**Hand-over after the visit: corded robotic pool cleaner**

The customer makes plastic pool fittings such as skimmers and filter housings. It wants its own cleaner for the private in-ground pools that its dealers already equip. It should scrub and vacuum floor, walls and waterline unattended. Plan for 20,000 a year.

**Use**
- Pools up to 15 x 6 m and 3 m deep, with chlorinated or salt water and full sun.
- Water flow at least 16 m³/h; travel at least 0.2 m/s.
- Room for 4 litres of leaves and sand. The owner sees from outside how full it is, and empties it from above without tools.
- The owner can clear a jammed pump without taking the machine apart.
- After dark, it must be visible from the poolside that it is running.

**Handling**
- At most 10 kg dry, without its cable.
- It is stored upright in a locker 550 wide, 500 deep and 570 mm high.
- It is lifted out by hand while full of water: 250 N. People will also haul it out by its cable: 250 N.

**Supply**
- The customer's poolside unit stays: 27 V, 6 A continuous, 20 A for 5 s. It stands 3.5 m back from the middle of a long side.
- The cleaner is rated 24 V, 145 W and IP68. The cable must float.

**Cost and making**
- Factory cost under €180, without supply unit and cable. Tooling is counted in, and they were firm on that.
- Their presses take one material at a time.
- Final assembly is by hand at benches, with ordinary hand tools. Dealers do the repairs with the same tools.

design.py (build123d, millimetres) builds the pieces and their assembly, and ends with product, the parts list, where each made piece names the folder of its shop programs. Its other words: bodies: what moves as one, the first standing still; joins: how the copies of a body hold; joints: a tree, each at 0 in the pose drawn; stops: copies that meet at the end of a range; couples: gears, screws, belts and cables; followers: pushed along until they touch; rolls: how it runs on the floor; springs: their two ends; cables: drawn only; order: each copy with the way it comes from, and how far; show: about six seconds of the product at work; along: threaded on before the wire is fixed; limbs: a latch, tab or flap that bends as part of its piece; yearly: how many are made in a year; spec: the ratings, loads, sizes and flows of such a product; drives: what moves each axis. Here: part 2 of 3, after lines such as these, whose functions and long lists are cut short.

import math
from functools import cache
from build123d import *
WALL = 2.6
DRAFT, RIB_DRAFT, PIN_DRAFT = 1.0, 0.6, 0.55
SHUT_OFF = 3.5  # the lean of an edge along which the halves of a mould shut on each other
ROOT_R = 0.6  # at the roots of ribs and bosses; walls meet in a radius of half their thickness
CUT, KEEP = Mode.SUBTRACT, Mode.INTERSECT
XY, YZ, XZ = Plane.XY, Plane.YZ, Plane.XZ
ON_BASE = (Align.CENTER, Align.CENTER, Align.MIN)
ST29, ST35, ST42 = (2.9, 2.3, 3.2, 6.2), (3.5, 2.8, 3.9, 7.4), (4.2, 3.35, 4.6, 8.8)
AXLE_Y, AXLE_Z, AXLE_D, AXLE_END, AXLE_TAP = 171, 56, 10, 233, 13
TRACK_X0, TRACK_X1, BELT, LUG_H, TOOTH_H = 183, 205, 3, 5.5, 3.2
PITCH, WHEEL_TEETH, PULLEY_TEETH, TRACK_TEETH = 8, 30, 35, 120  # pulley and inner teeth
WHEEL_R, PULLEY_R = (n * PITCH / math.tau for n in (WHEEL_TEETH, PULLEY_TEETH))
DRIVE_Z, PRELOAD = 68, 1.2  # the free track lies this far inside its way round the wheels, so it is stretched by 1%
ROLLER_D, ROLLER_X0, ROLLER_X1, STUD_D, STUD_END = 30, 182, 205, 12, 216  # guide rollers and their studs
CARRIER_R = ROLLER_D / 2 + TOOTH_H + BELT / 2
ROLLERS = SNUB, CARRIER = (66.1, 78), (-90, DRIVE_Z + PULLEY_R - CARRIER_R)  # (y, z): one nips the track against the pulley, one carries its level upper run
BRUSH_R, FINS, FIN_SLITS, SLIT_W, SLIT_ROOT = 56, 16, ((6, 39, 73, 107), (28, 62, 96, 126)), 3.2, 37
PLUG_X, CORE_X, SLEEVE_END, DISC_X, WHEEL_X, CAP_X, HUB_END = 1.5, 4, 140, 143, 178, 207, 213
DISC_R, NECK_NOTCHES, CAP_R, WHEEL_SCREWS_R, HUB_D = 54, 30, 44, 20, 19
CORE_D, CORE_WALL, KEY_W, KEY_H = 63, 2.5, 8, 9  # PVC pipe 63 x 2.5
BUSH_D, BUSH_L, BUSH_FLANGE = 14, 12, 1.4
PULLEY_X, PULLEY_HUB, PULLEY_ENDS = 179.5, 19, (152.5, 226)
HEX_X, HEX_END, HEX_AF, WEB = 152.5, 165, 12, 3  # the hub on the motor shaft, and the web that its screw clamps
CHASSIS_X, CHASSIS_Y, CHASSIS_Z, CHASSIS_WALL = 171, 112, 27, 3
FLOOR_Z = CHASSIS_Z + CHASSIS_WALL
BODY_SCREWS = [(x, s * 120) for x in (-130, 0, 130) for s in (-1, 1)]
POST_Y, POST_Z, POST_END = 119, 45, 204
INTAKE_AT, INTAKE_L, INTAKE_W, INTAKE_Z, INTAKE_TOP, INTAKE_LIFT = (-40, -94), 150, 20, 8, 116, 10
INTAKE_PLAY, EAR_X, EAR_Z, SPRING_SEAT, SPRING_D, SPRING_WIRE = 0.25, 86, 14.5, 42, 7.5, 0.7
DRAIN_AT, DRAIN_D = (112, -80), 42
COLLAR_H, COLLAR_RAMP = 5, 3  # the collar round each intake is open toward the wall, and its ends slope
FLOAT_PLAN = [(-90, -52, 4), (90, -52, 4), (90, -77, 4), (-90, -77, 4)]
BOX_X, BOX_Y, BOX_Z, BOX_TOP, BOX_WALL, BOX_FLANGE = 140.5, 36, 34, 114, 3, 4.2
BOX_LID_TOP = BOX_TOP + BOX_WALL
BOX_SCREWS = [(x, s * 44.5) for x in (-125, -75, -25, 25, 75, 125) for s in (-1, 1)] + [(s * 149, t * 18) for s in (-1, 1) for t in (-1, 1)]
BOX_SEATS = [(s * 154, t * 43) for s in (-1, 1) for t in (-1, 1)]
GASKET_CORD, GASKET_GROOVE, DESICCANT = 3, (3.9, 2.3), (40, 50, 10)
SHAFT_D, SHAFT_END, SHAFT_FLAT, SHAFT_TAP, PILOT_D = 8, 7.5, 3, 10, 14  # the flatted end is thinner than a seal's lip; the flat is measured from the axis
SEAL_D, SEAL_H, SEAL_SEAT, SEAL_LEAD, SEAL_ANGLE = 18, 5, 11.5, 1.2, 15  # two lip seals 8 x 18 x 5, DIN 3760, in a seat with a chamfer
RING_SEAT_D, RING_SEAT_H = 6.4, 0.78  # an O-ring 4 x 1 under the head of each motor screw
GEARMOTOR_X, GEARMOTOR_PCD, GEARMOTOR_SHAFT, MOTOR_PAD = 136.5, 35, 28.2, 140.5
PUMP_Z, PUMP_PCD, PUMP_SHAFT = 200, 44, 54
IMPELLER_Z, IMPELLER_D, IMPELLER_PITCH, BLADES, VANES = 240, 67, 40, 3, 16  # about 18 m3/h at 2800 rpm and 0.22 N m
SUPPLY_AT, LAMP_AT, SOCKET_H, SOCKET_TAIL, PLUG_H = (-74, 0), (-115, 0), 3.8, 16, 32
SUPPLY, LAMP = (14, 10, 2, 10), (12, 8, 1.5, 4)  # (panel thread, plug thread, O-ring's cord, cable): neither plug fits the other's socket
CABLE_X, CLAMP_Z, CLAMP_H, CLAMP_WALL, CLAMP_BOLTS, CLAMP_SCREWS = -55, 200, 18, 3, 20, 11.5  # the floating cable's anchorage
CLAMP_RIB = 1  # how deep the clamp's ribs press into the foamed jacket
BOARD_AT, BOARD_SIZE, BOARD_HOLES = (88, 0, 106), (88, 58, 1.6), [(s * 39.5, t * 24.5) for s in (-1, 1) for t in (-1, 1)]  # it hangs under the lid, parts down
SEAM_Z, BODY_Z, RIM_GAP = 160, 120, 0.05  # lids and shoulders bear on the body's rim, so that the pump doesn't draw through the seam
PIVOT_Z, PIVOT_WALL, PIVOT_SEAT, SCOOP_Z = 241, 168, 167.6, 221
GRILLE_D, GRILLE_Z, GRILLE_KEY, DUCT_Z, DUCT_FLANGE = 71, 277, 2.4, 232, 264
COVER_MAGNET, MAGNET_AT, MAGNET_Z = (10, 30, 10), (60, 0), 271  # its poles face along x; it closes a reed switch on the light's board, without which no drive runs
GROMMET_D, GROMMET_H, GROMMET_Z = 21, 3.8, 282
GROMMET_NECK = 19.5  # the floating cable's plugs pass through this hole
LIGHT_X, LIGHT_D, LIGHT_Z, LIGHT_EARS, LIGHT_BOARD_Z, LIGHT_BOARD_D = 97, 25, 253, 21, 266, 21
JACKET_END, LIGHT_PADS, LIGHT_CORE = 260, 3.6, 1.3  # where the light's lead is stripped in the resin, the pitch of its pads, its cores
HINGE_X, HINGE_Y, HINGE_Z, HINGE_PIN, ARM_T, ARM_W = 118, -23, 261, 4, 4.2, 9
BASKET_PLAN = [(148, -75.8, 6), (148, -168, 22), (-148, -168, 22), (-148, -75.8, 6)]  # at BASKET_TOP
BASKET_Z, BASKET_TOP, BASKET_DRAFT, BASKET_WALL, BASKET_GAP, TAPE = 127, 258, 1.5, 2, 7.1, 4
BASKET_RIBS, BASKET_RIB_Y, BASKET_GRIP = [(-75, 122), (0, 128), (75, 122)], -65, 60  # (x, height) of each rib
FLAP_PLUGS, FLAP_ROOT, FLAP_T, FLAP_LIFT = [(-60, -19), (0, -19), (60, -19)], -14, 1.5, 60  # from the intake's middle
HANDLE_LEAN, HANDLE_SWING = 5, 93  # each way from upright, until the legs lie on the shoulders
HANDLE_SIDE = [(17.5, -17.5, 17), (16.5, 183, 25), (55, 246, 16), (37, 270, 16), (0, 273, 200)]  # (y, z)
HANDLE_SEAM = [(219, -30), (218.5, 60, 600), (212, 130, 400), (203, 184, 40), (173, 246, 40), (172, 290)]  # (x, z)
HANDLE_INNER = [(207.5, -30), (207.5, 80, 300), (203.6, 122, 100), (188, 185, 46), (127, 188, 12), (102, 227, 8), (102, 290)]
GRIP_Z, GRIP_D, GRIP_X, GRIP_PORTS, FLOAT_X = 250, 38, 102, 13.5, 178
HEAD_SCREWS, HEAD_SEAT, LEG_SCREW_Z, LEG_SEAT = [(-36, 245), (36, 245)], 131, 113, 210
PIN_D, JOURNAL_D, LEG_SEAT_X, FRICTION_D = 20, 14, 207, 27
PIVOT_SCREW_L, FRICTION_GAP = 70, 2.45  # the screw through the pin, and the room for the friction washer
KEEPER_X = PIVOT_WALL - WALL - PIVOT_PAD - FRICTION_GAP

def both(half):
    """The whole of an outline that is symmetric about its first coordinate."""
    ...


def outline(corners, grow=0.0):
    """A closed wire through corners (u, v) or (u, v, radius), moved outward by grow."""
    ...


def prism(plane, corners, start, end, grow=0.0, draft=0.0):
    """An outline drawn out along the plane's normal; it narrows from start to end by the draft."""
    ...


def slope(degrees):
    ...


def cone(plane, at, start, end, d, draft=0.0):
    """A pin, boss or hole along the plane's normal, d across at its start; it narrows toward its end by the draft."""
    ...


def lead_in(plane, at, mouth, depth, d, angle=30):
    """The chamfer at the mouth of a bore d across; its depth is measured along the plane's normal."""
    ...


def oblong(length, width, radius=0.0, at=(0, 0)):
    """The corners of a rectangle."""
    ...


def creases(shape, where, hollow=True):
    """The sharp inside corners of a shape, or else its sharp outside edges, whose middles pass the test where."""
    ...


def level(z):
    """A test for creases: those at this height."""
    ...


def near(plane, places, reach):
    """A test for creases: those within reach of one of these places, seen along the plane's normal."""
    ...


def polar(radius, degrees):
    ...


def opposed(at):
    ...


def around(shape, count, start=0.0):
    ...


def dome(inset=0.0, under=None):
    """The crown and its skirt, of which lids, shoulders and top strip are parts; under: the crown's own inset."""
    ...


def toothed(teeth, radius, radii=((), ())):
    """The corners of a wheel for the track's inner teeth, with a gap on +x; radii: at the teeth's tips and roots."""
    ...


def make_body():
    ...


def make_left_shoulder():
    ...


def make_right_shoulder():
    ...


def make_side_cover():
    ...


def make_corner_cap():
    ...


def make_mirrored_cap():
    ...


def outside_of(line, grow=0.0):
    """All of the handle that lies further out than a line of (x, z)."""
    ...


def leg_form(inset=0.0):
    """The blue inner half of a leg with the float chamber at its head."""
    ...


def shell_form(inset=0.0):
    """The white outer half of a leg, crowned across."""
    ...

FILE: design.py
def make_handle_leg():
    grip, lock = (0, GRIP_Z), (0, LEG_SCREW_Z)
    with BuildPart() as leg:
        add(leg_form())
        add(leg_form(WALL), mode=CUT)
        add(outside_of(HANDLE_SEAM), mode=CUT)
        add([cone(YZ, grip, GRIP_X + 6, GRIP_X - 7, GRIP_D + 2.8, RIB_DRAFT) - leg_form(WALL / 2), cone(YZ, (0, 0), LEG_SEAT_X, LEG_SEAT_X + 1, PIN_D + 2)])
        add(cone(YZ, grip, GRIP_X, GRIP_X - 8, GRIP_D + 0.2, -DRAFT), mode=CUT)
        inside = [cone(YZ, at, HEAD_SEAT, GRIP_X, ST35[3], -RIB_DRAFT) for at in HEAD_SCREWS] + [cone(YZ, lock, LEG_SEAT, 195, 12.6, -DRAFT)]
        inside += [prism(YZ, oblong(1.3, 104, at=(s * 11.4, 46)), 222.5, 200, draft=-RIB_DRAFT) for s in (-1, 1)]  # ribs
        add(Compound(inside) & leg_form(WALL / 2))
        add([cone(YZ, at, HEAD_SEAT, GRIP_X + 3, ST35[1], PIN_DRAFT) for at in HEAD_SCREWS], mode=CUT)
        add([cone(YZ, lock, LEG_SEAT - 2.2, 195, 8.6, -DRAFT), cone(YZ, lock, 195, LEG_SEAT + 1, ST35[2]), cone(YZ, (0, 0), 200, 215, 5.4)], mode=CUT)
        add([cone(YZ, (s * GRIP_PORTS, GRIP_Z), GRIP_X - 1, GRIP_X + 4, ST35[2]) for s in (-1, 1)], mode=CUT)
        add(cone(YZ, grip, GRIP_X - 1, GRIP_X + 4, 10), mode=CUT)  # the grip floods and drains here
        add([prism(YZ, oblong(5.2, 3, at=(0, s * 8.6)), 200, 215) for s in (-1, 1)], mode=CUT)  # for the pivot pin's dogs
    return leg.part


def make_handle_shell():
    lock = (0, LEG_SCREW_Z)
    with BuildPart() as shell:
        add(shell_form())
        add(shell_form(WALL), mode=CUT)
        add(outside_of(HANDLE_SEAM, -0.2), mode=KEEP)
        inside = [cone(YZ, at, 200, 161, 16.6, RIB_DRAFT) for at in HEAD_SCREWS] + [cone(YZ, lock, LEG_SEAT, 230, ST35[3], -RIB_DRAFT)]
        inside += [prism(YZ, oblong(1.2, 36, at=(s * 12, 230)), FLOAT_X + 0.1, 215, draft=-RIB_DRAFT) for s in (-1, 1)]  # they hold the float
        inside.append(cone(YZ, (0, 0), 213, 235, 12.2, -RIB_DRAFT) - cone(YZ, (0, 0), 212, 236, 9, PIN_DRAFT))  # it sits on the pivot screw's head
        add(Compound(inside) & shell_form(WALL / 2))
        fillet(creases(shell.part, near(YZ, [*HEAD_SCREWS, lock, (0, 0)], 9)), ROOT_R)
        add([cone(YZ, at, 165, HEAD_SEAT, 16.6 - 70 * slope(RIB_DRAFT), RIB_DRAFT) for at in HEAD_SCREWS])
        add([cone(YZ, at, 200, HEAD_SEAT + WALL, 12.6, RIB_DRAFT) for at in HEAD_SCREWS], mode=CUT)
        fillet(creases(shell.part, lambda point: point.X < HEAD_SEAT + 2 * WALL), WALL / 2)
        add([cone(YZ, at, HEAD_SEAT - 1, HEAD_SEAT + 5, ST35[2]) for at in HEAD_SCREWS] + [cone(YZ, lock, LEG_SEAT, 223, ST35[1], PIN_DRAFT)], mode=CUT)
    return shell.part


def grip_section():
    """An extruded tube with two screw ports."""
    with BuildSketch() as section:
        Circle(GRIP_D / 2)
        Circle(GRIP_D / 2 - 2.5, mode=CUT)
        with GridLocations(2 * GRIP_PORTS, 0, 2, 1):
            Circle(3.8)
            Circle(ST35[1] / 2, mode=CUT)
    return section.sketch


def make_grip():
    with BuildPart() as grip:
        extrude(grip_section(), GRIP_X, both=True)
    return grip.part


def make_handle_float():
    with BuildPart() as foam:
        add(prism(YZ, both(HANDLE_SIDE), FLOAT_X, 109, -WALL - 0.2, 0.7))
        add(prism(YZ, oblong(55, 90, 3, (0, 238)), FLOAT_X, 108, draft=DRAFT), mode=KEEP)
        add(outside_of(HANDLE_INNER, -WALL + 0.2), mode=KEEP)
        add(outside_of([(186, 180), (186, 245), (174, 280)]), mode=CUT)
    return foam.part


def make_pivot_pin():
    length, journal = LEG_SEAT_X - PIVOT_SEAT - 0.05, PIVOT_SEAT + 0.05 - KEEPER_X
    with BuildPart() as pin:
        add(cone(XY, (0, 0), length, 0, PIN_D + 0.6, RIB_DRAFT))
        add(cone(XY, (0, 0), length, WALL, PIN_D - 5, RIB_DRAFT), mode=CUT)
        add(cone(XY, (0, 0), 0, -journal - 5, JOURNAL_D, RIB_DRAFT))
        add([prism(XY, oblong(20, 5, at=(0, s * 7.5)), -journal, -journal - 6, draft=-DRAFT) for s in (-1, 1)], mode=CUT)  # flats for the keeper
        add([prism(XY, oblong(4.9, 2.2, at=(0, s * 8.7)), length, length + WALL) for s in (-1, 1)])
        add(cone(XY, (0, 0), 5, -20, 6.4, RIB_DRAFT), mode=CUT)
    return pin.part


def make_pivot_keeper():
    """Holds the pin in the shoulder and squeezes the friction washer by 18%."""
    with BuildPart() as keeper:
        with BuildSketch():
            Circle(14)
        extrude(amount=-3)
        add(cone(XY, (0, 0), -3, -8.2, 18.6, DRAFT))
        add(cone(XY, (0, 0), 1, -5.4, JOURNAL_D + 0.2, DRAFT) & prism(XY, oblong(20, 10.3), 1, -5.4, draft=DRAFT), mode=CUT)
        add(cone(XY, (0, 0), 0, -9, 5.4), mode=CUT)
    return keeper.part


def make_friction_washer():
    with BuildPart() as washer:
        with BuildSketch():
            Circle(FRICTION_D / 2)
            Circle(JOURNAL_D / 2 + 0.5, mode=CUT)
        extrude(amount=3)
    return washer.part


@cache
def track_path():
    """The track's pitch line in (y, z): along the floor, round a wheel, under the snub roller, over the pulley and the carrier roller, round the other wheel."""
    bend = ROLLER_D / 2 + LUG_H + BELT / 2 - PRELOAD
    circles = [(Vector(AXLE_Y, AXLE_Z), WHEEL_R), (Vector(SNUB), -bend), (Vector(0, DRIVE_Z), PULLEY_R), (Vector(CARRIER), CARRIER_R), (Vector(-AXLE_Y, AXLE_Z), WHEEL_R)]
    normals = [Vector(0, -1)]
    for (p, r), (q, s) in zip(circles, circles[1:]):
        normals.append((q - p).normalized().rotate(Axis.Z, -math.degrees(math.acos((r - s) / (q - p).length))))
    return [(centre, r, a, b) for (centre, r), a, b in zip(circles, normals, normals[1:] + normals[:1])]


def track_line(grow=0.0):
    start = Vector(0, AXLE_Z - WHEEL_R - grow)
    edges, here = [], start
    for centre, r, a, b in track_path():
        middle = Vector(math.copysign(1, centre.X), 0) if r == WHEEL_R else (a + b).normalized()
        points = [centre + n * (r + grow) for n in (a, middle, b)]
        edges += [Edge.make_line(here, points[0]), Edge.make_three_point_arc(*points)]
        here = points[-1]
    return Wire(edges + [Edge.make_line(here, start)])


def tooth_phase(centre, radius, angle):
    """The turn that brings a wheel's gaps to the track's teeth; at this angle the track lies on the wheel."""
    line = track_line()
    run = line.length * line.param_at_point(Vector(centre) + Vector(polar(radius, angle)))
    return (angle + 90 + math.degrees(-run % (line.length / TRACK_TEETH) / radius)) % math.degrees(PITCH / radius)


def make_track():
    """The pulley carries seven teeth of it, and the snub roller leaves them no room to climb out."""
    line = track_line()
    places = [line.position_at(k / TRACK_TEETH) for k in range(TRACK_TEETH)]
    turns = [math.degrees(math.atan2(*tuple(line.tangent_at(k / TRACK_TEETH))[1::-1])) for k in range(TRACK_TEETH)]
    tooth = Face(outline([(-2, 0), (2, 0), (2, BELT / 2), (1.1, BELT / 2 + TOOTH_H), (-1.1, BELT / 2 + TOOTH_H), (-2, BELT / 2)]))
    lug = Face(outline([(-3.2, 0), (-1.8, -BELT / 2 - LUG_H, 1.2), (1.8, -BELT / 2 - LUG_H, 1.2), (3.2, 0)]))
    with BuildPart() as track:
        with BuildSketch():
            add(Face(track_line(BELT / 2 - PRELOAD), [track_line(-BELT / 2 - PRELOAD)]))
            add([Location(place, turn) * Pos(0, PRELOAD) * tooth for place, turn in zip(places, turns)])
            add([Location(place, turn) * Pos(0, PRELOAD) * lug for place, turn in zip(places[::2], turns[::2])])
        extrude(amount=TRACK_X1 - TRACK_X0, dir=(0, 0, 1))
    return track.part


def spokes(count, inner, outer, start, end, turn=0.0, thick=1.8):
    return around(prism(XY, oblong(outer - inner, thick, at=((inner + outer) / 2, 0)), start, end, draft=RIB_DRAFT), count, turn)


def make_wheel():
    rim, hub = CAP_X - WHEEL_X, HUB_END - WHEEL_X
    with BuildPart() as wheel:
        Cylinder(WHEEL_R + 0.6, 3, align=ON_BASE)
        add(prism(XY, toothed(WHEEL_TEETH, WHEEL_R), 3, rim, draft=RIB_DRAFT))
        add(cone(XY, (0, 0), 3, rim + 1, 2 * (WHEEL_R - 7.8), -RIB_DRAFT), mode=CUT)
        add([cone(XY, (0, 0), 3, hub, HUB_D + 0.4, RIB_DRAFT), cone(XY, (0, 0), 0, -3, HUB_D), *spokes(6, 8, WHEEL_R - 6.8, 3, rim - 4, 30)])
        add([cone(XY, (0, 0), hub, -4, BUSH_D, PIN_DRAFT), lead_in(XY, (0, 0), hub, -0.8, BUSH_D)], mode=CUT)
        with PolarLocations(WHEEL_SCREWS_R, 3):
            Cylinder(ST35[2] / 2, 10, mode=CUT)
    return wheel.part


def make_wheel_cap():
    depth = CAP_X - WHEEL_X - 3
    with BuildPart() as cap:
        with BuildSketch(XZ):
            add(Face(outline([(HUB_D / 2 + 0.2, 0), (CAP_R, 0), (CAP_R - 0.2, 5.5, 1.5), (CAP_R - 3, 5.5, 0.8), (CAP_R - 3.4, WALL, 1), (HUB_D / 2 + 0.2, WALL)])))
        revolve(axis=Axis.Z)
        at = (WHEEL_SCREWS_R, 0)  # screw wells
        add(around(cone(XY, at, 0, -depth, 12.4, RIB_DRAFT), 3))
        add(around(cone(XY, at, 3, WALL - depth, 8.4, RIB_DRAFT), 3) + around(cone(XY, at, 0, -depth - 1, ST35[2]), 3), mode=CUT)
    return cap.part


def crush_ribs(start, end, land):
    """The ribs by which a plug grips the brush core."""
    r, way = CORE_D / 2 - CORE_WALL + 0.04, math.copysign(1, end - start)
    ring = turned((r - 1.5, start), (r, start), (r, start + land * way), (r - 0.9, end), (r - 1.5, end))
    return [rib & ring for rib in spokes(8, r - 3, r + 1, start - 8 * way, end + way, 22.5)]


def make_brush_disc():
    neck, plug = WHEEL_X - DISC_X, CORE_D / 2 - CORE_WALL - 0.3
    with BuildPart() as disc:
        with BuildSketch(XZ):
            add(Face(outline([(plug - 2.2, -14), (plug - 0.3, -14), (plug, 9.5), (40, 0, 12), (DISC_R, 0), (DISC_R, 3, 1.2), (41, 3, 15), (plug + 0.4, 13.5, 8), (plug, neck),
                              (HUB_D / 2 + 0.1, neck), (HUB_D / 2 + 0.1, neck - WALL), (plug - 2.8, neck - WALL)])))
        revolve(axis=Axis.Z)
        add(crush_ribs(1, -14, 13))
        add([key for s in (-1, 1) for key in around(prism(XY, oblong(4, 2, at=(plug + 0.7, s * (KEY_W / 2 - 1))), 10, 1 - KEY_H, draft=RIB_DRAFT), 2)])
        add([rib & turned((0, -1), (39.5, -1), (39.5, 2), (plug - 1, 11.5), (0, 11.5)) for rib in spokes(8, plug - 1, 39, 11, 0, 22.5)])
        add(around(cone(XY, (WHEEL_SCREWS_R, 0), neck - 13, neck - 1, ST35[3], -RIB_DRAFT), 3))
        add(around(cone(XY, (WHEEL_SCREWS_R, 0), neck, neck - 14, ST35[1], PIN_DRAFT), 3), mode=CUT)
        add(around(prism(XY, oblong(2.4, 3, at=(plug, 0)), neck - 2.8, neck + 1, draft=-DRAFT), NECK_NOTCHES), mode=CUT)
    return disc.part


def make_brush_plug():
    flange, plug = CORE_X - PLUG_X, CORE_D / 2 - CORE_WALL - 0.3
    with BuildPart() as end:
        Cylinder(40, flange, align=ON_BASE)
        add(cone(XY, (0, 0), flange, 15, 2 * plug, DRAFT))
        add(cone(XY, (0, 0), flange, 16, 2 * plug - 4.8, -DRAFT), mode=CUT)
        add([cone(XY, (0, 0), flange, BUSH_L, HUB_D + 0.2, DRAFT), *spokes(4, 8, plug - 1, flange, BUSH_L - 1), *crush_ribs(flange, 15, 6)])
        add([cone(XY, (0, 0), 0, 16, BUSH_D, PIN_DRAFT), lead_in(XY, (0, 0), 0, 0.8, BUSH_D)], mode=CUT)
        add(around(cone(XY, (20, 0), -1, flange + 1, 11), 4, 45), mode=CUT)  # the core floods and drains through these
    return end.part


def make_axle_bush():
    with BuildPart() as bush:
        with BuildSketch(XZ):
            r, bore, lean = BUSH_D / 2 + 0.04, AXLE_D / 2 + 0.12, BUSH_L * slope(PIN_DRAFT)
            Polygon((bore + lean + 0.02, BUSH_FLANGE), (10, BUSH_FLANGE), (10, 0), (r, 0), (r - lean, 0.8 - BUSH_L), (r - 0.6, -BUSH_L), (bore, -BUSH_L), align=None)
        revolve(axis=Axis.Z)
    return bush.part


def make_brush_core():
    length = DISC_X - CORE_X
    with BuildPart() as core:
        with BuildSketch():
            Circle(CORE_D / 2)
            Circle(CORE_D / 2 - CORE_WALL, mode=CUT)
        extrude(amount=length)
        with Locations((0, 0, length)):
            Box(2 * CORE_D, KEY_W, 2 * KEY_H, mode=CUT)
    return core.part


def make_brush_sleeve():
    length, root = SLEEVE_END - CORE_X, CORE_D / 2 + 3
    with BuildPart() as sleeve:
        with BuildSketch(XZ):
            bore = CORE_D / 2 - 0.5  # stretched on the core by 1.6% at its ends and 3.7% at the waist, where the mould's two cores meet
            Polygon((bore, 0), (root, 0), (root, length - 2.5), (DISC_R, length - 2.5), (DISC_R, length), (bore, length), (bore - length / 2 * slope(PIN_DRAFT), length / 2), align=None)
        revolve(axis=Axis.Z)
        for row, slits in enumerate(FIN_SLITS):
            fin = prism(XY, [(root - 1, -1.3), (BRUSH_R, -0.8), (BRUSH_R, 0.8), (root - 1, 1.3)], 0, length - 2.5)
            fin = fin.cut(*(prism(XY, oblong(30, 6, at=(SLIT_ROOT + 15, 0)), z - SLIT_W / 2, z + SLIT_W / 2) for z in slits))
            add(around(fin, FINS // 2, row * 360 / FINS))
    return sleeve.part


def make_axle():
    with BuildPart() as axle:
        Cylinder(AXLE_D / 2, 2 * AXLE_END)
        chamfer(axle.edges().filter_by(GeomType.CIRCLE), 0.8)
        for s in (-1, 1):
            with Locations(Location((0, 0, s * AXLE_END), (90 - 90 * s, 0, 0))):
                Hole(2.5, AXLE_TAP)
                Hole(2.1, AXLE_TAP + 4)
    return axle.part


def flatted(start, end, play=0.0, draft=0.0, flats=1):
    """The section of a motor shaft's end, with a flat toward +x."""
    flat = prism(XY, oblong(4, 12, at=(SHAFT_FLAT + 2 + play / 2, 0)), start, end, draft=-draft)
    return cone(XY, (0, 0), start, end, SHAFT_END + play, draft).cut(*around(flat, flats))


def hexagon():
    return [polar(HEX_AF / math.sqrt(3), 60 * k) for k in range(6)]


def make_drive_hub():
    """Spreads the gearmotor's torque from the shaft's two flats over a hexagon in the pulley."""
    with BuildPart() as hub:
        add(prism(XY, [(*corner, 0.6) for corner in hexagon()], 0, HEX_END - HEX_X))
        add(flatted(0, HEX_END - HEX_X, 0.1, flats=2), mode=CUT)
    return hub.part


def make_drive_pulley():
    inner, outer = (x - PULLEY_X for x in PULLEY_ENDS)
    rim = TRACK_X1 + 1 - PULLEY_X
    with BuildPart() as pulley:
        Cylinder(PULLEY_R + 2, 2.5, align=ON_BASE)
        add(prism(XY, toothed(PULLEY_TEETH, PULLEY_R, ([0.7], [1])), 2.5, rim, draft=RIB_DRAFT))
        fillet(creases(pulley.part, level(2.5)), 0.8)
        add(cone(XY, (0, 0), 2.5, rim + 1, 2 * (PULLEY_R - 7.8), -RIB_DRAFT), mode=CUT)
        add([cone(XY, (0, 0), 0, inner, PULLEY_HUB, PIN_DRAFT), cone(XY, (0, 0), 2.5, outer, PULLEY_HUB + 0.3, PIN_DRAFT)])
        fillet(creases(pulley.part, level(2.5)), WALL / 2)
        add(spokes(7, 8, PULLEY_R - 6.8, 2.5, rim - 3, 180 / PULLEY_TEETH))
        web = HEX_END - PULLEY_X
        add([prism(XY, hexagon(), web, inner, 0.1, -PIN_DRAFT), cone(XY, (0, 0), outer, web + WEB, PULLEY_HUB - 5.6, PIN_DRAFT)], mode=CUT)
        add([cone(XY, (0, 0), web, web + WEB, 4.3), prism(XY, hexagon(), inner, inner + 1.6, 0.8, 30)], mode=CUT)
    return pulley.part


def make_guide_roller():
    """Its chamfered rim pushes the track aside as it goes on."""
    r, half = ROLLER_D / 2, (ROLLER_X1 - ROLLER_X0 - 0.6) / 2
    bore, lean = STUD_D / 2 + 0.45, half * slope(RIB_DRAFT)
    with BuildPart() as roller:
        with BuildSketch(XZ):
            side = [(bore, 0), (bore + lean, half - 0.6), (bore + 0.5, half), (bore + 2.4, half), (bore + 2.4 + lean, 1.2),
                    (r - 2.6, 1.2), (r - 2.6 + lean, half), (r - 1.4, half), (r - lean, half - 2.2), (r, 0)]
            Polygon(*side, *((u, -v) for u, v in side[-2:0:-1]), align=None)
        revolve(axis=Axis.Z)
    return roller.part


def chassis_form(inset=0.0):
    return prism(XY, oblong(2 * CHASSIS_X, 2 * CHASSIS_Y, 7), BODY_Z + inset, CHASSIS_Z + inset, inset * (slope(DRAFT) - 1), DRAFT)


def intake_ears():
    return [(INTAKE_AT[0] + s * EAR_X, INTAKE_AT[1]) for s in (-1, 1)]


def collar_ramp(grow=0.0):
    """All that lies behind the sloping ends of the front intake's collar."""
    foot = INTAKE_AT[1] - INTAKE_W / 2 + 3
    return prism(YZ, [(foot + COLLAR_RAMP * k, FLOOR_Z + COLLAR_H * k) for k in (-1, 2)] + [(0, FLOOR_Z + 2 * COLLAR_H), (0, FLOOR_Z - COLLAR_H)], -CHASSIS_X, CHASSIS_X, grow)


def make_chassis():
    seat = BOX_TOP - BOX_FLANGE
    with BuildPart() as chassis:
        add(chassis_form())
        fillet(chassis.faces().sort_by(Axis.Z)[0].edges(), 4)
        add(prism(XY, oblong(2 * CHASSIS_X - 0.6, 254), BODY_Z - 3, BODY_Z))
        # At each corner a fin and a diagonal web make a closed column, which carries the side cover's post
        column = [(CHASSIS_X - 0.4, 103, 1), (CHASSIS_X - 0.4, 126, 3), (CHASSIS_X - 7, 126, 3), (CHASSIS_X - 30, 103, 1)]
        hollow = [(CHASSIS_X - 4.2, 112.2, 1), (CHASSIS_X - 4.2, 123.4, 1), (CHASSIS_X - 15.4, 112.2, 1)]
        for s, t in ((1, 1), (1, -1), (-1, 1), (-1, -1)):
            add(prism(XY, [(s * x, t * y, r) for x, y, r in column], BODY_Z - 1, POST_Z - 12.5, draft=RIB_DRAFT))
            add(prism(XY, [(s * x, t * y, r) for x, y, r in hollow], BODY_Z - 3, CHASSIS_Z, draft=-RIB_DRAFT), mode=CUT)
        add(chassis_form(CHASSIS_WALL), mode=CUT)
        fillet(creases(chassis.part, lambda point: level(FLOOR_Z)(point) or level(BODY_Z - 3)(point) and abs(point.X) < CHASSIS_X - 30), CHASSIS_WALL / 2)
        add([cone(XY, at, BODY_Z - 16, BODY_Z - 1, ST42[3], -RIB_DRAFT) for at in BODY_SCREWS])
        add([cone(XY, at, BODY_Z, BODY_Z - 17, ST42[1], PIN_DRAFT) for at in BODY_SCREWS], mode=CUT)
        # Seats of the motor box
        add([cone(XY, at, seat - 16, FLOOR_Z - 1, 13, -DRAFT) for at in BOX_SEATS] + [cone(XY, at, seat, seat - 17, ST42[3], -RIB_DRAFT) for at in BOX_SEATS])
        add([cone(XY, at, seat - 18.6, CHASSIS_Z - 1, 8, -DRAFT) for at in BOX_SEATS] + [cone(XY, at, seat, seat - 16, ST42[1], PIN_DRAFT) for at in BOX_SEATS], mode=CUT)
        # Each end: collar and spring seats of the intake, fence of the float, drain
        raised = [prism(XY, oblong(INTAKE_L + 5.4, INTAKE_W + 5.4, 1, INTAKE_AT), FLOOR_Z - 1, FLOOR_Z + COLLAR_H, draft=DRAFT) & collar_ramp()]
        raised += [cone(XY, at, SPRING_SEAT + WALL, FLOOR_Z - 1, 13.4, -DRAFT) for at in intake_ears()] + [cone(XY, at, SPRING_SEAT + 29, SPRING_SEAT, ST42[3], -RIB_DRAFT) for at in intake_ears()]
        raised.append(prism(XY, FLOAT_PLAN, FLOOR_Z - 1, FLOOR_Z + 12, 1.2, DRAFT) - prism(XY, FLOAT_PLAN, FLOOR_Z - 2, FLOOR_Z + 13, -1.1, -DRAFT))
        holes = [prism(XY, oblong(INTAKE_L, INTAKE_W, 4, INTAKE_AT), CHASSIS_Z - 1, FLOOR_Z + 6, INTAKE_PLAY, DRAFT), cone(XY, DRAIN_AT, CHASSIS_Z - 1, FLOOR_Z + 1, 5)]
        holes += [cone(XY, at, SPRING_SEAT, CHASSIS_Z - 1, 8.6, -DRAFT) for at in intake_ears()] + [cone(XY, at, SPRING_SEAT, SPRING_SEAT + 19, ST42[1], PIN_DRAFT) for at in intake_ears()]
        holes += [cone(XY, at, SPRING_SEAT + 18, SPRING_SEAT + 30, ST42[2], -PIN_DRAFT) for at in intake_ears()]  # room for the screw when the intake is set high
        for part in raised:
            add(around(part, 2))
        fillet(creases(chassis.part, level(FLOOR_Z)), ROOT_R)
        add([copy for hole in holes for copy in around(hole, 2)], mode=CUT)
        with BuildSketch(XY.offset(CHASSIS_Z - 1)):
            with Locations(*opposed(DRAIN_AT)):
                Circle(DRAIN_D / 2)
                Circle(7, mode=CUT)
                Rectangle(DRAIN_D + 2, 4, rotation=45, mode=CUT)
                Rectangle(DRAIN_D + 2, 4, rotation=-45, mode=CUT)
        extrude(amount=CHASSIS_WALL + 2, mode=CUT)
        # Each side: bearing of the pulley, the rollers' studs, and the side cover's posts in their box brackets
        wall, posts = CHASSIS_X - 2, [(s * POST_Y, POST_Z) for s in (-1, 1)]
        raised = [cone(YZ, at, POST_END, wall, ST42[3], -PIN_DRAFT) for at in posts] + [cone(YZ, (0, DRIVE_Z), PULLEY_X - 0.5, wall, PULLEY_HUB + 5.6, -DRAFT)]
        for s in (-1, 1):
            bracket = oblong(14.5, 21, 3.5, (s * (POST_Y - 6), POST_Z - 1))
            raised.append(prism(YZ, bracket, POST_END - 5, wall, draft=-RIB_DRAFT) - prism(YZ, bracket, POST_END - 5, wall + 0.8, -2, RIB_DRAFT))
        for at in ROLLERS:
            raised += [cone(YZ, at, STUD_END - 1, wall, STUD_D, -PIN_DRAFT), cone(YZ, at, STUD_END - 1, STUD_END, STUD_D, 30)]
        holes = [cone(YZ, at, POST_END, CHASSIS_X - 1.5, ST42[1], PIN_DRAFT) for at in posts] + [cone(YZ, at, STUD_END, CHASSIS_X - 0.5, STUD_D - 4.4, PIN_DRAFT) for at in ROLLERS]
        holes.append(cone(YZ, (0, DRIVE_Z), wall - 4, PULLEY_X, PULLEY_HUB + 0.1, -PIN_DRAFT))
        add([copy for part in raised for copy in around(part, 2)])
        fillet(creases(chassis.part, lambda point: wall < abs(point.X) < CHASSIS_X and abs(point.Y) < CHASSIS_Y - 12), CHASSIS_WALL / 2)
        add([copy for at in ROLLERS for copy in around(prism(YZ, oblong(2, 18, at=at), ROLLER_X0, wall, draft=-DRAFT), 2)])
        add([copy for hole in holes for copy in around(hole, 2)], mode=CUT)
    return chassis.part


def make_intake():
    """Springs press it down on two adjusting screws, which set it 8 to 18 over the floor and aren't tightened."""
    mouth = oblong(INTAKE_L, INTAKE_W, 4)
    with BuildPart() as intake:
        add([prism(XY, mouth, EAR_Z, INTAKE_TOP, draft=RIB_DRAFT), prism(XY, mouth, EAR_Z, INTAKE_Z, 0.8, DRAFT)])
        chamfer(intake.faces().sort_by(Axis.Z)[-1].edges(), 0.8)
        with BuildSketch(XY.offset(EAR_Z)):
            RectangleRounded(2 * EAR_X + 14, INTAKE_W + 4, 8)
            with GridLocations(2 * EAR_X, 0, 2, 1):
                Circle(ST42[2] / 2 + 0.1, mode=CUT)
        extrude(amount=CHASSIS_Z - INTAKE_LIFT - EAR_Z)
        add(prism(XY, mouth, INTAKE_Z - 1, INTAKE_TOP + 1, -1.7, RIB_DRAFT), mode=CUT)
    return intake.part


def make_intake_spring():
    with BuildPart() as spring:
        with BuildSketch():
            Circle(SPRING_D / 2)
            Circle(SPRING_D / 2 - SPRING_WIRE, mode=CUT)
        extrude(amount=SPRING_SEAT - CHASSIS_Z + INTAKE_LIFT)
    return spring.part


def pull_through(grip, d):
    """A rubber plug with a barb, standing on z = 0."""
    with BuildPart() as plug:
        with BuildSketch(XZ):
            Polygon((0, 0), (d / 2, 0), (d / 2, grip), (d / 2 + 0.7, grip), (d / 2 + 0.7, grip + 0.5), (d / 2 - 1, grip + 2.2), (0, grip + 2.2), align=None)
        revolve(axis=Axis.Z)
    return plug.part


def make_drain_flap():
    with BuildPart() as flap:
        with BuildSketch():
            Circle(DRAIN_D / 2 + 5)
        extrude(amount=-FLAP_T)
        add(pull_through(CHASSIS_WALL, 4.9))
    return flap.part


def make_intake_flap():
    with BuildPart() as flap:
        with BuildSketch():
            with Locations((0, -7)):
                RectangleRounded(INTAKE_L + 6, 36, 4)
        extrude(amount=FLAP_T)
        with Locations([Location(at, (180, 0, 0)) for at in ((*plug, 0) for plug in FLAP_PLUGS)]):
            add(pull_through(BASKET_WALL, 3.9))
    return flap.part


def make_body_float():
    with BuildPart() as foam:
        add(prism(XY, FLOAT_PLAN, FLOOR_Z, BODY_Z, -0.5, DRAFT))
    return foam.part


def basket_form(inset=0.0):
    return prism(XY, BASKET_PLAN, BASKET_TOP + 30 + inset, BASKET_Z + inset, (30 + inset) * slope(BASKET_DRAFT) - inset, BASKET_DRAFT)


def basket_wall(side):
    """The outer face of the basket's back (0) or of one of its ends (1, -1), with y upward from the floor."""
    lean, back = math.radians(BASKET_DRAFT), (BASKET_TOP - BASKET_Z) * slope(BASKET_DRAFT)
    way, reach = (Vector(side, 0), BASKET_PLAN[0][0]) if side else (Vector(0, 1), BASKET_PLAN[0][1])
    origin = way * (reach - back) + Vector(0, -116 * abs(side), BASKET_Z)
    return Plane(origin, x_dir=Vector(0, 0, 1).cross(way), z_dir=way * math.cos(lean) - Vector(0, 0, math.sin(lean)))


BACK_PANEL = both([(0, 5), (140, 5, 2), (140, 113, 2), (0, 142, 300)])
END_PANEL = [(-27, 5, 2), (27, 5, 2), (27, 86, 2), (-27, 86, 2)]
RIB_SLOT = 0.5  # the cloth's play round each rib


def basket_windows(side):
    """The openings of the basket's grid, in the plane of that wall."""
    with BuildSketch() as grid:
        add(Face(outline(END_PANEL if side else BACK_PANEL, -5)))
        with Locations(*([(0, 46)] if side else [(0, 52), (0, 98)])):
            Rectangle(300, 6 if side else 8, mode=CUT)
        if not side:
            with Locations(*((x, 0) for x, _ in BASKET_RIBS)):
                Rectangle(10, 300, mode=CUT)
            with Locations((0, 128)):
                Rectangle(84, 60, mode=CUT)
    return grid.sketch


def rib_outlines(grow=0.0):
    """The ribs on the basket's back, in that wall's plane; the middle one ends in a ledge to lift the basket by."""
    t, grip = 1 + grow, BASKET_GRIP / 2 + grow
    ends = [[(t, top - 2 - grow), (grip, top - 2 - grow), (grip, top + grow)] if not x else [(t, top + grow)] for x, top in BASKET_RIBS]
    return [[(x + u, v) for u, v in both([(t, 9 - grow), *end])] for (x, _), end in zip(BASKET_RIBS, ends)]

def make_basket():
    mouth = oblong(INTAKE_L, INTAKE_W, 4, INTAKE_AT)
    with BuildPart() as basket:
        add(basket_form())
        add(basket_form(BASKET_WALL), mode=CUT)
        add(prism(XY, oblong(320, 110, at=(0, -120)), 175, 300) - dome(BASKET_GAP), mode=CUT)
        for side in (0, 1, -1):
            extrude(basket_wall(side).offset(1) * basket_windows(side), BASKET_WALL + 2, dir=(-side, abs(side) - 1, 0), mode=CUT)
        # Ribs carry the suction on the back wall to the floor and to the lid's lip
        add([prism(XZ, [(x, BASKET_Z + v) for x, v in rib], 81, -BASKET_RIB_Y, draft=DRAFT) - basket_form(BASKET_WALL / 2) for rib in rib_outlines()])
        # The snout over the intake, feet, and holes for the flap
        add(prism(XY, mouth, BASKET_Z + 1, INTAKE_TOP - 8, 1.9, RIB_DRAFT))
        add(prism(XY, mouth, INTAKE_TOP - 9, BASKET_Z + 3, -0.6, RIB_DRAFT), mode=CUT)
        add([prism(XY, oblong(1.8, 40, at=(x, -135)), BASKET_Z + 1, BODY_Z + WALL, draft=DRAFT) for x in (-115, -20, 20, 115)])
        add([prism(XY, oblong(1.8, 30, at=(s * 138, -100)), BASKET_Z + 1, BODY_Z + WALL, draft=DRAFT) for s in (-1, 1)])
        add([cone(XY, (INTAKE_AT[0] + x, INTAKE_AT[1] + y), BASKET_Z - 1, BASKET_Z + 3, 4) for x, y in FLAP_PLUGS], mode=CUT)
    return basket.part


def filter_panel(corners, slots=()):
    with BuildPart() as cloth:
        extrude(Face(outline(corners), [outline(slot) for slot in slots]), 1, dir=(0, 0, 1))
    return cloth.part


def make_back_filter():
    return filter_panel(BACK_PANEL, rib_outlines(RIB_SLOT))


def make_end_filter():
    return filter_panel(END_PANEL)


def box_plan():
    return oblong(2 * BOX_X, 2 * BOX_Y, 9)


def box_flange():
    with BuildSketch() as flange:
        RectangleRounded(2 * BOX_X + 26, 2 * BOX_Y + 26, 10)
    return flange.sketch


def box_form(inset=0.0):
    return prism(XY, box_plan(), BOX_TOP + inset, BOX_Z + inset, inset * (slope(RIB_DRAFT) - 1), RIB_DRAFT)


def gearmotor_screws():
    return [(y, DRIVE_Z + z) for y, z in (polar(GEARMOTOR_PCD / 2, 45 + 90 * k) for k in range(4))]


def seal_seat(plane, at, floor):
    return cone(plane, at, floor, floor + SEAL_SEAT, SEAL_D) + lead_in(plane, at, floor + SEAL_SEAT, -SEAL_LEAD, SEAL_D, SEAL_ANGLE)


def make_motor_box():
    under, axis = BOX_TOP - BOX_FLANGE, (0, DRIVE_Z)
    with BuildPart() as box:
        add(box_form())
        fillet(box.faces().sort_by(Axis.Z)[0].edges(), 1.5 * BOX_WALL)
        with BuildSketch(XY.offset(under)):
            add(box_flange())
            with Locations(*BOX_SEATS):
                Circle(6)
                Circle(ST42[2] / 2, mode=CUT)
        extrude(amount=BOX_FLANGE)
        add(box_form(BOX_WALL), mode=CUT)
        fillet(creases(box.part, lambda point: point.Z < under + 0.1), BOX_WALL / 2)
        width, depth = GASKET_GROOVE
        add(prism(XY, box_plan(), BOX_TOP - depth, BOX_TOP + 1, 1 + width / 2) - prism(XY, box_plan(), BOX_TOP - 5, BOX_TOP + 2, 1 - width / 2), mode=CUT)
        fillet(creases(box.part, level(BOX_TOP - depth)), 0.4)
        add([cone(XY, at, under - 7, under + 1, ST35[3], -RIB_DRAFT) for at in BOX_SCREWS])
        add([cone(XY, at, BOX_TOP, under - 8, ST35[1], PIN_DRAFT) for at in BOX_SCREWS], mode=CUT)
        pocket = oblong(*DESICCANT[:2], 3)  # the desiccant is squeezed into this
        add(prism(XY, pocket, BOX_Z + 1, BOX_Z + 11, 1.5, DRAFT) - prism(XY, pocket, BOX_Z, BOX_Z + 12, -0.6, -DRAFT))
        fillet(creases(box.part, level(BOX_Z + BOX_WALL)), ROOT_R)
        # Each end: rails and a pad for the gearmotor, the seat of two lip seals
        raised = [cone(YZ, axis, MOTOR_PAD, BOX_X - 2, 46, -10), cone(YZ, axis, MOTOR_PAD + SEAL_SEAT, MOTOR_PAD - 1, SEAL_D + 5.4, -DRAFT)]
        raised += [prism(XY, oblong(2, 7.5, at=(GEARMOTOR_X + 1, y)), BOX_Z + 1, DRIVE_Z + 18) for y, _ in gearmotor_screws()[:2]]
        holes = [seal_seat(YZ, axis, MOTOR_PAD), cone(YZ, axis, GEARMOTOR_X - 1, MOTOR_PAD + 1, PILOT_D)]
        holes += [cone(YZ, at, GEARMOTOR_X - 1, MOTOR_PAD + 1, 4.3) + cone(YZ, at, MOTOR_PAD - RING_SEAT_H, MOTOR_PAD + 1, RING_SEAT_D) for at in gearmotor_screws()]
        add([copy for part in raised for copy in around(part, 2)])
        fillet(creases(box.part, lambda point: abs(abs(point.X) - MOTOR_PAD) < 0.01), 1)
        add([copy for hole in holes for copy in around(hole, 2)], mode=CUT)
    return box.part


def board_screws():
    return [(BOARD_AT[0] + x, y) for x, y in BOARD_HOLES]


def clamp_pillars():
    return [(CABLE_X, s * CLAMP_BOLTS) for s in (-1, 1)]


def make_box_lid():
    top = PUMP_Z + BOX_WALL
    # The pump motor's tower, and webbed to it two hollow pillars that carry the cable clamp
    with BuildPart() as tower:
        add([prism(XY, oblong(140, 80), BOX_TOP + 1, BOX_LID_TOP), cone(XY, (0, 0), top, BOX_TOP + 1, 71, -DRAFT)])
        for x, y in clamp_pillars():
            add([cone(XY, (x, y), CLAMP_Z - 16, BOX_TOP + 1, 13, -DRAFT), prism(XY, oblong(30, 1.6, at=(x + 15, y)), CLAMP_Z - 16, BOX_TOP + 1, draft=-RIB_DRAFT)])
        fillet(creases(tower.part, lambda point: BOX_LID_TOP + 1 < point.Z < CLAMP_Z - 17), 2)
        fillet(creases(tower.part, level(BOX_LID_TOP)), BOX_WALL / 2)
    with BuildPart() as lid:
        extrude(XY.offset(BOX_TOP) * box_flange(), BOX_WALL)
        with Locations(*((x, y, BOX_TOP) for x, y in BOX_SEATS)):
            Cylinder(6.5, 20, mode=CUT)
        add([prism(XY, oblong(2 * BOX_X, 2, 0.8, (0, s * 20)), BOX_TOP + 1, BOX_LID_TOP + 8, draft=DRAFT) for s in (-1, 1)])
        fillet(creases(lid.part, level(BOX_LID_TOP)), ROOT_R)
        add([tower.part, cone(XY, (0, 0), top + SEAL_SEAT, top - 1, SEAL_D + 5.4, -DRAFT)])
        fillet(creases(lid.part, level(top)), BOX_WALL / 2)
        add(spokes(VANES, 28, 34.5, top - 1, DUCT_Z + 5, 180 / VANES, 2.4))  # they centre the duct on the impeller and keep fingers out
        add([cone(XY, at, BOARD_AT[2], BOX_TOP + 1, ST29[3], -RIB_DRAFT) for at in board_screws()])
        # The screw holes in the pillars are blind
        for at in clamp_pillars():
            add(cone(XY, at, CLAMP_Z, CLAMP_Z - 17, ST42[3], -RIB_DRAFT))
            add([cone(XY, at, CLAMP_Z - 18.6, BOX_TOP - 1, 8, -DRAFT), cone(XY, at, CLAMP_Z, CLAMP_Z - 16, ST42[1], PIN_DRAFT)], mode=CUT)
        fillet(creases(lid.part, lambda point: near(XY, clamp_pillars(), 6)(point) and point.Z > BOX_LID_TOP and not near(XY, clamp_pillars(), 3)(point)), 1)
        add([cone(XY, (0, 0), PUMP_Z, BOX_TOP - 1, 65, -DRAFT), seal_seat(XY, (0, 0), top), cone(XY, (0, 0), PUMP_Z - 1, top + 1, PILOT_D)], mode=CUT)
        fillet(creases(lid.part, level(PUMP_Z)), BOX_WALL / 2)
        add([cone(XY, at, BOARD_AT[2], BOX_TOP + 0.5, ST29[1], PIN_DRAFT) for at in board_screws()], mode=CUT)
        with Locations((0, 0, top)):
            with PolarLocations(PUMP_PCD / 2, 4, 45):
                CounterBoreHole(2.15, RING_SEAT_D / 2, RING_SEAT_H, 2 * BOX_WALL)
        with BuildSketch(XY.offset(BOX_TOP - 1)):
            with Locations(*BOX_SCREWS):
                Circle(ST35[2] / 2)
            for at, sizes in ((SUPPLY_AT, SUPPLY), (LAMP_AT, LAMP)):
                with Locations(at):
                    Circle(sizes[0] / 2 + 0.15)
        extrude(amount=BOX_WALL + 2, mode=CUT)
    return lid.part


def make_cable_clamp():
    """One of two like halves, which squeeze the floating cable's jacket by three ribs; the cable runs along y, and the halves meet at z = 0."""
    cable, half = SUPPLY[3], CLAMP_H / 2
    grooves = [(0, cable), (-CLAMP_BOLTS, ST42[2]), (CLAMP_BOLTS, ST42[2])]
    with BuildPart() as clamp:
        add(prism(XY, oblong(2 * CLAMP_BOLTS, CLAMP_H), 0, CLAMP_WALL))
        add([cone(XZ, (x, 0), -half, half, d + 2 * CLAMP_WALL) for x, d in grooves])
        add(prism(XY, oblong(4 * CLAMP_BOLTS, CLAMP_H), 0, 10, draft=RIB_DRAFT), mode=KEEP)
        add([cone(XZ, (x, 0), -half, half, d) for x, d in grooves[1:]], mode=CUT)
        rib = [(cable / 2, -0.3 - CLAMP_RIB), (cable / 2 - CLAMP_RIB, -0.3), (cable / 2 - CLAMP_RIB, 0.3), (cable / 2, 0.3 + CLAMP_RIB)]
        bore = [(cable / 2 + 0.6, -half), (cable / 2, 1 - half), *((r, v + 5 * k) for k in (-1, 0, 1) for r, v in rib), (cable / 2, half - 1), (cable / 2 + 0.6, half)]
        add(turned((0, -half), *bore, (0, half)).rotate(Axis.X, 90), mode=CUT)
        add(cone(XY, (CLAMP_SCREWS, 0), 11, 1, ST35[3], -RIB_DRAFT))
        add([cone(XY, (CLAMP_SCREWS, 0), 0, 11, ST35[1], PIN_DRAFT), cone(XY, (-CLAMP_SCREWS, 0), 0, CLAMP_WALL, ST35[2])], mode=CUT)
    return clamp.part


def make_box_gasket():
    path = outline(box_plan(), 1)
    with BuildPart() as gasket:
        with BuildSketch(Plane(path.position_at(0), z_dir=path.tangent_at(0))):
            Circle(GASKET_CORD / 2)
        sweep(path=path)
    return gasket.part


def blade_sections(low, high, radius, reach=48, thinning=0.5):
    """Radial sections of a blade, between two heights over its middle: a left-hand helix, which lifts the water as it turns about +z.
    thinning: the share of its thickness that it loses toward both edges."""
    sections = []
    for k in range(-3, 4):
        turn, share = reach * k / 3, 1 - thinning * (k / 3) ** 2
        bottom, top = (8 - IMPELLER_PITCH * turn / 360 + share * v for v in (low, high))
        sections.append((XZ * outline([(5, bottom), (radius, bottom), (radius, top), (5, top)])).rotate(Axis.Z, turn))
    return sections


def under_blades(reach=52, depth=25):
    """The room under each blade's middle, whose ends and rim lean."""
    radius = IMPELLER_D / 2 + 3
    section = XZ * outline([(5, -depth), (radius + depth * slope(SHUT_OFF), -depth), (radius, 0), (5, 0)])
    places = [Rot(Z=reach * k / 3) * Pos(Z=8 - IMPELLER_PITCH * reach * k / 3 / 360) * Rot(X=SHUT_OFF * k / 3) for k in range(-3, 4)]
    return around(Solid.make_loft([place * section for place in places]), BLADES)


def make_impeller():
    bore = PUMP_Z + PUMP_SHAFT - IMPELLER_Z
    with BuildPart() as impeller:
        add(around(Solid.make_loft(blade_sections(-1.2, 1.2, IMPELLER_D / 2)), BLADES))
        # The hub narrows upward between the blades, and downward under them
        add(cone(XY, (0, 0), bore + 3, -1, 13.8, RIB_DRAFT))
        add(cone(XY, (0, 0), -1, bore + 3, 14.6, RIB_DRAFT).cut(*under_blades()))
        add([flatted(bore, -2, 0.15, -PIN_DRAFT), cone(XY, (0, 0), 0, bore + 4, 4.3)], mode=CUT)
    return impeller.part


def make_control_board():
    with BuildPart() as board:
        with BuildSketch():
            Rectangle(*BOARD_SIZE[:2])
            with Locations(*BOARD_HOLES):
                Circle(1.6, mode=CUT)
        extrude(amount=BOARD_SIZE[2])
    return board.part


def make_light_board():
    with BuildPart() as board:
        Cylinder(LIGHT_BOARD_D / 2, 1.6, align=ON_BASE)
    return board.part


# Bought parts


def turned(*profile):
    with BuildPart() as part:
        with BuildSketch(XZ):
            Polygon(*profile, align=None)
        revolve(axis=Axis.Z)
    return part.part


def motor_case(profile, pcd):
    with BuildPart() as case:
        add(turned(*profile, (PILOT_D / 2 - 0.1, 0), (PILOT_D / 2 - 0.1, 2), (SHAFT_D / 2 + 0.03, 2), (SHAFT_D / 2 + 0.03, -20), (0, -20)))
        with PolarLocations(pcd / 2, 4, 45):
            Hole(2, 9)
    return case.part


def make_gearmotor():
    return motor_case([(0, -102), (17, -102), (17, -92), (20, -92), (20, -40), (21, -40), (21, 0)], GEARMOTOR_PCD)


def make_pump_motor():
    return motor_case([(0, -88), (28, -88), (31.5, -84), (31.5, -1), (30.5, 0)], PUMP_PCD)


def motor_shaft(shoulder, length, flats):
    """A seal's lip passes over the end without touching, and a ramp then opens it."""
    ramp = shoulder - (SHAFT_D - SHAFT_END) / 2 / slope(SEAL_ANGLE)
    with BuildPart() as shaft:
        add([cone(XY, (0, 0), -19.9, ramp, SHAFT_D), cone(XY, (0, 0), ramp, shoulder, SHAFT_D, SEAL_ANGLE), flatted(shoulder, length, flats=flats)])
        chamfer(shaft.faces().sort_by(Axis.Z)[-1].edges(), 0.4)
        with Locations((0, 0, length)):
            Hole(2, SHAFT_TAP)
    return shaft.part


def make_gearmotor_shaft():
    return motor_shaft(HEX_X - GEARMOTOR_X, GEARMOTOR_SHAFT, 2)


def make_pump_shaft():
    return motor_shaft(PUMP_SHAFT - 16, PUMP_SHAFT, 1)


def make_lip_seal():
    r, lip = SEAL_D / 2 + 0.1, SHAFT_D / 2 - 0.2
    return turned((lip + 0.8, 0), (r, 0), (r, SEAL_H), (r - 1.5, SEAL_H), (r - 1.5, 1.5), (lip + 1.8, 1.5), (lip + 1.8, 4.2), (lip + 0.5, 4.2), (lip, 3.2))


def make_socket(sizes):
    thread, spigot, cord, _ = sizes
    r, groove = thread / 2, thread / 2 + 0.2 + 1.3 * cord
    return turned((0, -SOCKET_TAIL), (r - 1, -SOCKET_TAIL), (r - 1, -12), (r, -12), (r, 0), (r + 0.2, 0), (r + 0.2, 0.75 * cord), (groove, 0.75 * cord), (groove, 0),
                  (groove + 0.7, 0), (groove + 0.7, 3), (groove, SOCKET_H), (spigot / 2, SOCKET_H), (spigot / 2, -6), (0, -6))


def o_ring(bore, cord):
    with BuildPart() as ring:
        Torus((bore + cord) / 2, cord / 2)
    return ring.part


def make_plug(sizes):
    _, spigot, _, cable = sizes
    r = spigot / 2
    return turned((0, -8), (r, -8), (r, 0), (1.9 * r, 0), (1.9 * r, 10), (1.5 * r, 11), (1.4 * r, 24), (cable / 2 + 1, PLUG_H), (0, PLUG_H))


def make_grommet():
    r, neck, bore = GROMMET_D / 2, GROMMET_NECK / 2, SUPPLY[3] / 2
    return turned((bore, -WALL - 2.5), (neck - 0.8, -WALL - 2.5), (neck + 0.7, -WALL - 0.5), (neck + 0.7, -WALL), (neck, -WALL), (neck, 0), (r, 0), (r, 3), (r - 0.7, GROMMET_H), (bore, GROMMET_H))


def light_cores():
    """Where each core of the light's lead leaves the jacket and where it meets its pad, from the middle of the lens's foot."""
    return [(Vector(s * LIGHT_CORE / 1.8, 0, JACKET_END - LIGHT_Z), Vector(s * LIGHT_PADS / 2, 0, LIGHT_BOARD_Z - LIGHT_Z)) for s in (-1, 1)]


def make_potting():
    """It fills the lens up to the board, round the end of the lead's jacket and round each core."""
    r, height, jacket = LIGHT_BOARD_D / 2 + 0.32, LIGHT_BOARD_Z - LIGHT_Z, JACKET_END - LIGHT_Z
    with BuildPart() as resin:
        add(turned((LAMP[3] / 2, 0), (r, 0), (r - height * slope(DRAFT), height), (0, height), (0, jacket), (LAMP[3] / 2, jacket)))
        add([cone(Plane(start, z_dir=pad - start), (0, 0), -0.5, height - jacket + 1, LIGHT_CORE) for start, pad in light_cores()], mode=CUT)
    return resin.part


def make_desiccant():
    with BuildPart() as bag:
        Box(*DESICCANT, align=ON_BASE)
        fillet(bag.edges(), 3)
    return bag.part


def make_cover_magnet():
    with BuildPart() as magnet:
        Box(*COVER_MAGNET, align=ON_BASE)
    return magnet.part


def pan_screw(d, length, head, high, point):
    with BuildPart() as screw:
        add(turned((0, -length), (0.1 * d if point else 0.38 * d, -length), (d / 2, (0.8 if point else 0.12) * d - length), (d / 2, 0), (head / 2, 0), (head / 2, 0.5 * high), (0.31 * head, high), (0, high)))
        with Locations((0, 0, high)):
            Box(0.5 * head, 0.12 * head, high, mode=CUT)
            Box(0.12 * head, 0.5 * head, high, mode=CUT)
    return screw.part


def tapping_screw(screw, length):
    return pan_screw(screw[0], length, 1.9 * screw[0], 0.83 * screw[0], True)


def make_pivot_screw():
    with BuildPart() as screw:
        add(turned((0, -PIVOT_SCREW_L), (1.9, -PIVOT_SCREW_L), (2.5, 0.6 - PIVOT_SCREW_L), (2.5, 0), (4.25, 0), (4.25, 4.5), (3.85, 5), (0, 5)))
        with BuildSketch(XY.offset(5)):
            RegularPolygon(2, 6, major_radius=False)
        extrude(amount=-2.75, mode=CUT)
    return screw.part


def nut(d, across, high):
    with BuildPart() as part:
        with BuildSketch():
            RegularPolygon(across / 2, 6, major_radius=False)
            Circle(d / 2, mode=CUT)
        extrude(amount=high)
    return part.part


def washer(bore, d, thick):
    return turned((bore / 2, 0), (d / 2, 0), (d / 2, thick), (bore / 2, thick))


def make_hinge_pin():
    r = HINGE_PIN / 2
    with BuildPart() as pin:
        add(turned((0, 0), (r - 0.4, 0), (r, 0.4), (r, 11.6), (r - 0.4, 12), (0, 12)))
        add(around(prism(XY, [(r - 0.3, -0.3), (r + 0.02, 0), (r - 0.3, 0.3)], 9, 11.6), 12))  # the knurl as far as it stands free of the plastic
    return pin.part


SIDES = RIGHT, LEFT = Location(), Rot(0, 0, 180)  # the same turn takes a front piece to the rear
OUT, IN, UP = Rot(0, 90, 0), Rot(0, -90, 0), Rot(180, 0, 0)  # a piece's z toward +x, toward -x, downward
HANDLE = Pos(0, 0, PIVOT_Z) * Rot(-HANDLE_LEAN, 0, 0)
LEGS = [HANDLE * side for side in SIDES]
ROLLER_X = (ROLLER_X0 + ROLLER_X1) / 2


def brush_places(x, meshed=True):
    """Along each brush: right front, right rear, left rear, left front; turned so that the wheel's teeth meet the track's."""
    phases = {s: tooth_phase((s * AXLE_Y, AXLE_Z), WHEEL_R, 90 - 90 * s) * meshed for s in (-1, 1)}
    return [side * Pos(x, s * AXLE_Y, AXLE_Z) * OUT * Rot(0, 0, phases[s]) for side in SIDES for s in (-1, 1)]


def drive_places(x, meshed=True):
    phase = tooth_phase((0, DRIVE_Z), PULLEY_R, 60) * meshed
    return [side * Pos(x, 0, DRIVE_Z) * OUT * Rot(0, 0, phase) for side in SIDES]


def side_places(x, y, z):
    return [side * Pos(x, s * y, z) * OUT for side in SIDES for s in (-1, 1)]


def copies(piece, places):
    return [place * piece for place in places]


def on(points, z, turn=Location()):
    return [Pos(x, y, z) * turn for x, y in points]


def twice(places):
    return [side * place for side in SIDES for place in places]


def names(piece, first, last=None):
    return [f"{piece}-{k}" for k in range(first, (last or first) + 1)]


def share(piece, count, k):
    """The copies of a piece that belong to the k-th of several like groups."""
    return names(piece, count * k + 1, count * (k + 1))


def put(pieces, way=None, travel=40):
    return {"put": pieces, "from": way, "travel": travel} if way else {"put": pieces}


if __name__ == "__main__":
    motor_screws = twice([Pos(MOTOR_PAD, y, z) * OUT for y, z in gearmotor_screws()])
    pump_screws = on([polar(PUMP_PCD / 2, 45 + 90 * k) for k in range(4)], PUMP_Z + BOX_WALL)
    clamp_halves = [Pos(CABLE_X, 0, CLAMP_Z + CLAMP_H / 2) * side * YZ.location for side in SIDES]
    lip_seal, bush = make_lip_seal(), make_axle_bush()
    st29, st35, st35_long, st42 = tapping_screw(ST29, 9.5), tapping_screw(ST35, 13), tapping_screw(ST35, 16), tapping_screw(ST42, 16)
    m4 = pan_screw(4, 10, 8, 3.1, False)
    assembly = Compound(children=[
        make_chassis(),  # Chassis-1
        make_body(),  # Body-1
        *copies(st42, on(BODY_SCREWS, BODY_Z + WALL)),  # Body screw
        *copies(make_intake(), twice(on([INTAKE_AT], 0))),  # Intake
        *copies(make_intake_spring(), twice(on(intake_ears(), CHASSIS_Z - INTAKE_LIFT))),  # Intake spring
        *copies(tapping_screw(ST42, 45), twice(on(intake_ears(), EAR_Z, UP))),  # Intake screw
        *copies(make_drain_flap(), twice(on([DRAIN_AT], CHASSIS_Z))),  # Drain flap
        *copies(make_body_float(), SIDES),  # Body float
        make_motor_box(),  # Motor box-1
        make_box_lid(),  # Box lid-1
        Pos(0, 0, BOX_TOP - GASKET_GROOVE[1] / 2) * make_box_gasket(),  # Box gasket-1
        *copies(st35, on(BOX_SCREWS, BOX_LID_TOP)),  # Box screw
        *copies(st42, on(BOX_SEATS, BOX_TOP)),  # Seat screw
        *copies(make_gearmotor(), drive_places(GEARMOTOR_X, meshed=False)),  # Gearmotor
        *copies(make_gearmotor_shaft(), drive_places(GEARMOTOR_X)),  # Gearmotor shaft
        Pos(0, 0, PUMP_Z) * make_pump_motor(),  # Pump motor-1
        Pos(0, 0, PUMP_Z) * make_pump_shaft(),  # Pump shaft-1
        *copies(o_ring(4, 1), [place * Pos(0, 0, -RING_SEAT_H / 2) for place in motor_screws + pump_screws]),  # Screw seal
        *copies(m4, motor_screws + pump_screws),  # Motor screw
        *copies(lip_seal, [place * Pos(0, 0, k * SEAL_H) for place in (*drive_places(MOTOR_PAD), Pos(0, 0, PUMP_Z + BOX_WALL)) for k in (0, 1)]),  # Lip seal
        Pos(0, 0, IMPELLER_Z) * make_impeller(),  # Impeller-1
        Pos(0, 0, PUMP_Z + PUMP_SHAFT + WEB) * m4,  # Impeller screw-1
        Pos(*BOARD_AT) * UP * make_control_board(),  # Control board-1
        *copies(st29, on(board_screws(), BOARD_AT[2] - BOARD_SIZE[2], UP)),  # Board screw
        Pos(0, 0, BOX_Z + BOX_WALL) * make_desiccant(),  # Desiccant-1
        Pos(*SUPPLY_AT, BOX_LID_TOP) * make_socket(SUPPLY),  # Socket-1
        Pos(*SUPPLY_AT, BOX_LID_TOP + 0.375 * SUPPLY[2]) * o_ring(15, SUPPLY[2]),  # Socket seal-1
        Pos(*SUPPLY_AT, BOX_TOP) * UP * nut(SUPPLY[0], 21, 7),  # Socket nut-1
        Pos(*SUPPLY_AT, BOX_LID_TOP + SOCKET_H) * make_plug(SUPPLY),  # Plug-1
        Pos(*LAMP_AT, BOX_LID_TOP) * make_socket(LAMP),  # Light socket-1
        Pos(*LAMP_AT, BOX_LID_TOP + 0.375 * LAMP[2]) * o_ring(13, LAMP[2]),  # Light socket seal-1
        Pos(*LAMP_AT, BOX_TOP) * UP * nut(LAMP[0], 18, 6),  # Light socket nut-1
        Pos(*LAMP_AT, BOX_LID_TOP + SOCKET_H) * make_plug(LAMP),  # Light plug-1
        *copies(make_cable_clamp(), clamp_halves),  # Cable clamp
        *copies(st35, [half * Pos(-CLAMP_SCREWS, 0, CLAMP_WALL) for half in clamp_halves]),  # Clamp screw
        *copies(tapping_screw(ST42, 32), on(clamp_pillars(), CLAMP_Z + CLAMP_H)),  # Anchor screw
        *copies(make_drive_hub(), drive_places(HEX_X)),  # Drive hub
        *copies(make_drive_pulley(), drive_places(PULLEY_X)),  # Drive pulley
        *copies(m4, drive_places(HEX_END + WEB)),  # Pulley screw
        *copies(make_guide_roller(), twice([Pos(ROLLER_X, *at) * OUT for at in ROLLERS])),  # Guide roller
        *copies(make_track(), twice([YZ.offset(TRACK_X0).location])),  # Track
        *copies(make_axle(), [Pos(0, s * AXLE_Y, AXLE_Z) * OUT for s in (-1, 1)]),  # Axle
        *copies(make_brush_core(), brush_places(CORE_X)),  # Brush core
        *copies(make_brush_sleeve(), brush_places(CORE_X, meshed=False)),  # Brush sleeve
        *copies(make_brush_plug(), brush_places(PLUG_X)),  # Brush plug
        *copies(make_brush_disc(), brush_places(DISC_X)),  # Brush disc
        *copies(make_wheel(), brush_places(WHEEL_X)),  # Wheel
        *copies(make_wheel_cap(), brush_places(CAP_X)),  # Wheel cap
        *copies(st35_long, [place * Pos(*polar(WHEEL_SCREWS_R, 120 * k)) for place in brush_places(WHEEL_X + 3 + WALL) for k in range(3)]),  # Wheel screw
        *copies(bush, [place for inner, outer in zip(brush_places(PLUG_X), brush_places(HUB_END)) for place in (inner * UP, outer)]),  # Axle bush
        *copies(make_side_cover(), SIDES),  # Side cover
        *copies(st42, side_places(POST_END + 3, POST_Y, POST_Z)),  # Cover screw
        *copies(pan_screw(5, 12, 9.5, 3.7, False), side_places(AXLE_END + 3, AXLE_Y, AXLE_Z)),  # Axle screw
        *copies(make_corner_cap(), SIDES),  # Corner cap
        *copies(make_mirrored_cap(), SIDES),  # Mirrored cap
        *copies(make_basket(), SIDES),  # Basket
        *copies(make_back_filter(), twice([basket_wall(0).location])),  # Back filter
        *copies(make_end_filter(), twice([basket_wall(s).location for s in (-1, 1)])),  # End filter
        *copies(make_intake_flap(), twice(on([INTAKE_AT], BASKET_Z + BASKET_WALL))),  # Intake flap
        RIGHT * make_right_shoulder(),  # Right shoulder-1
        LEFT * make_left_shoulder(),  # Left shoulder-1
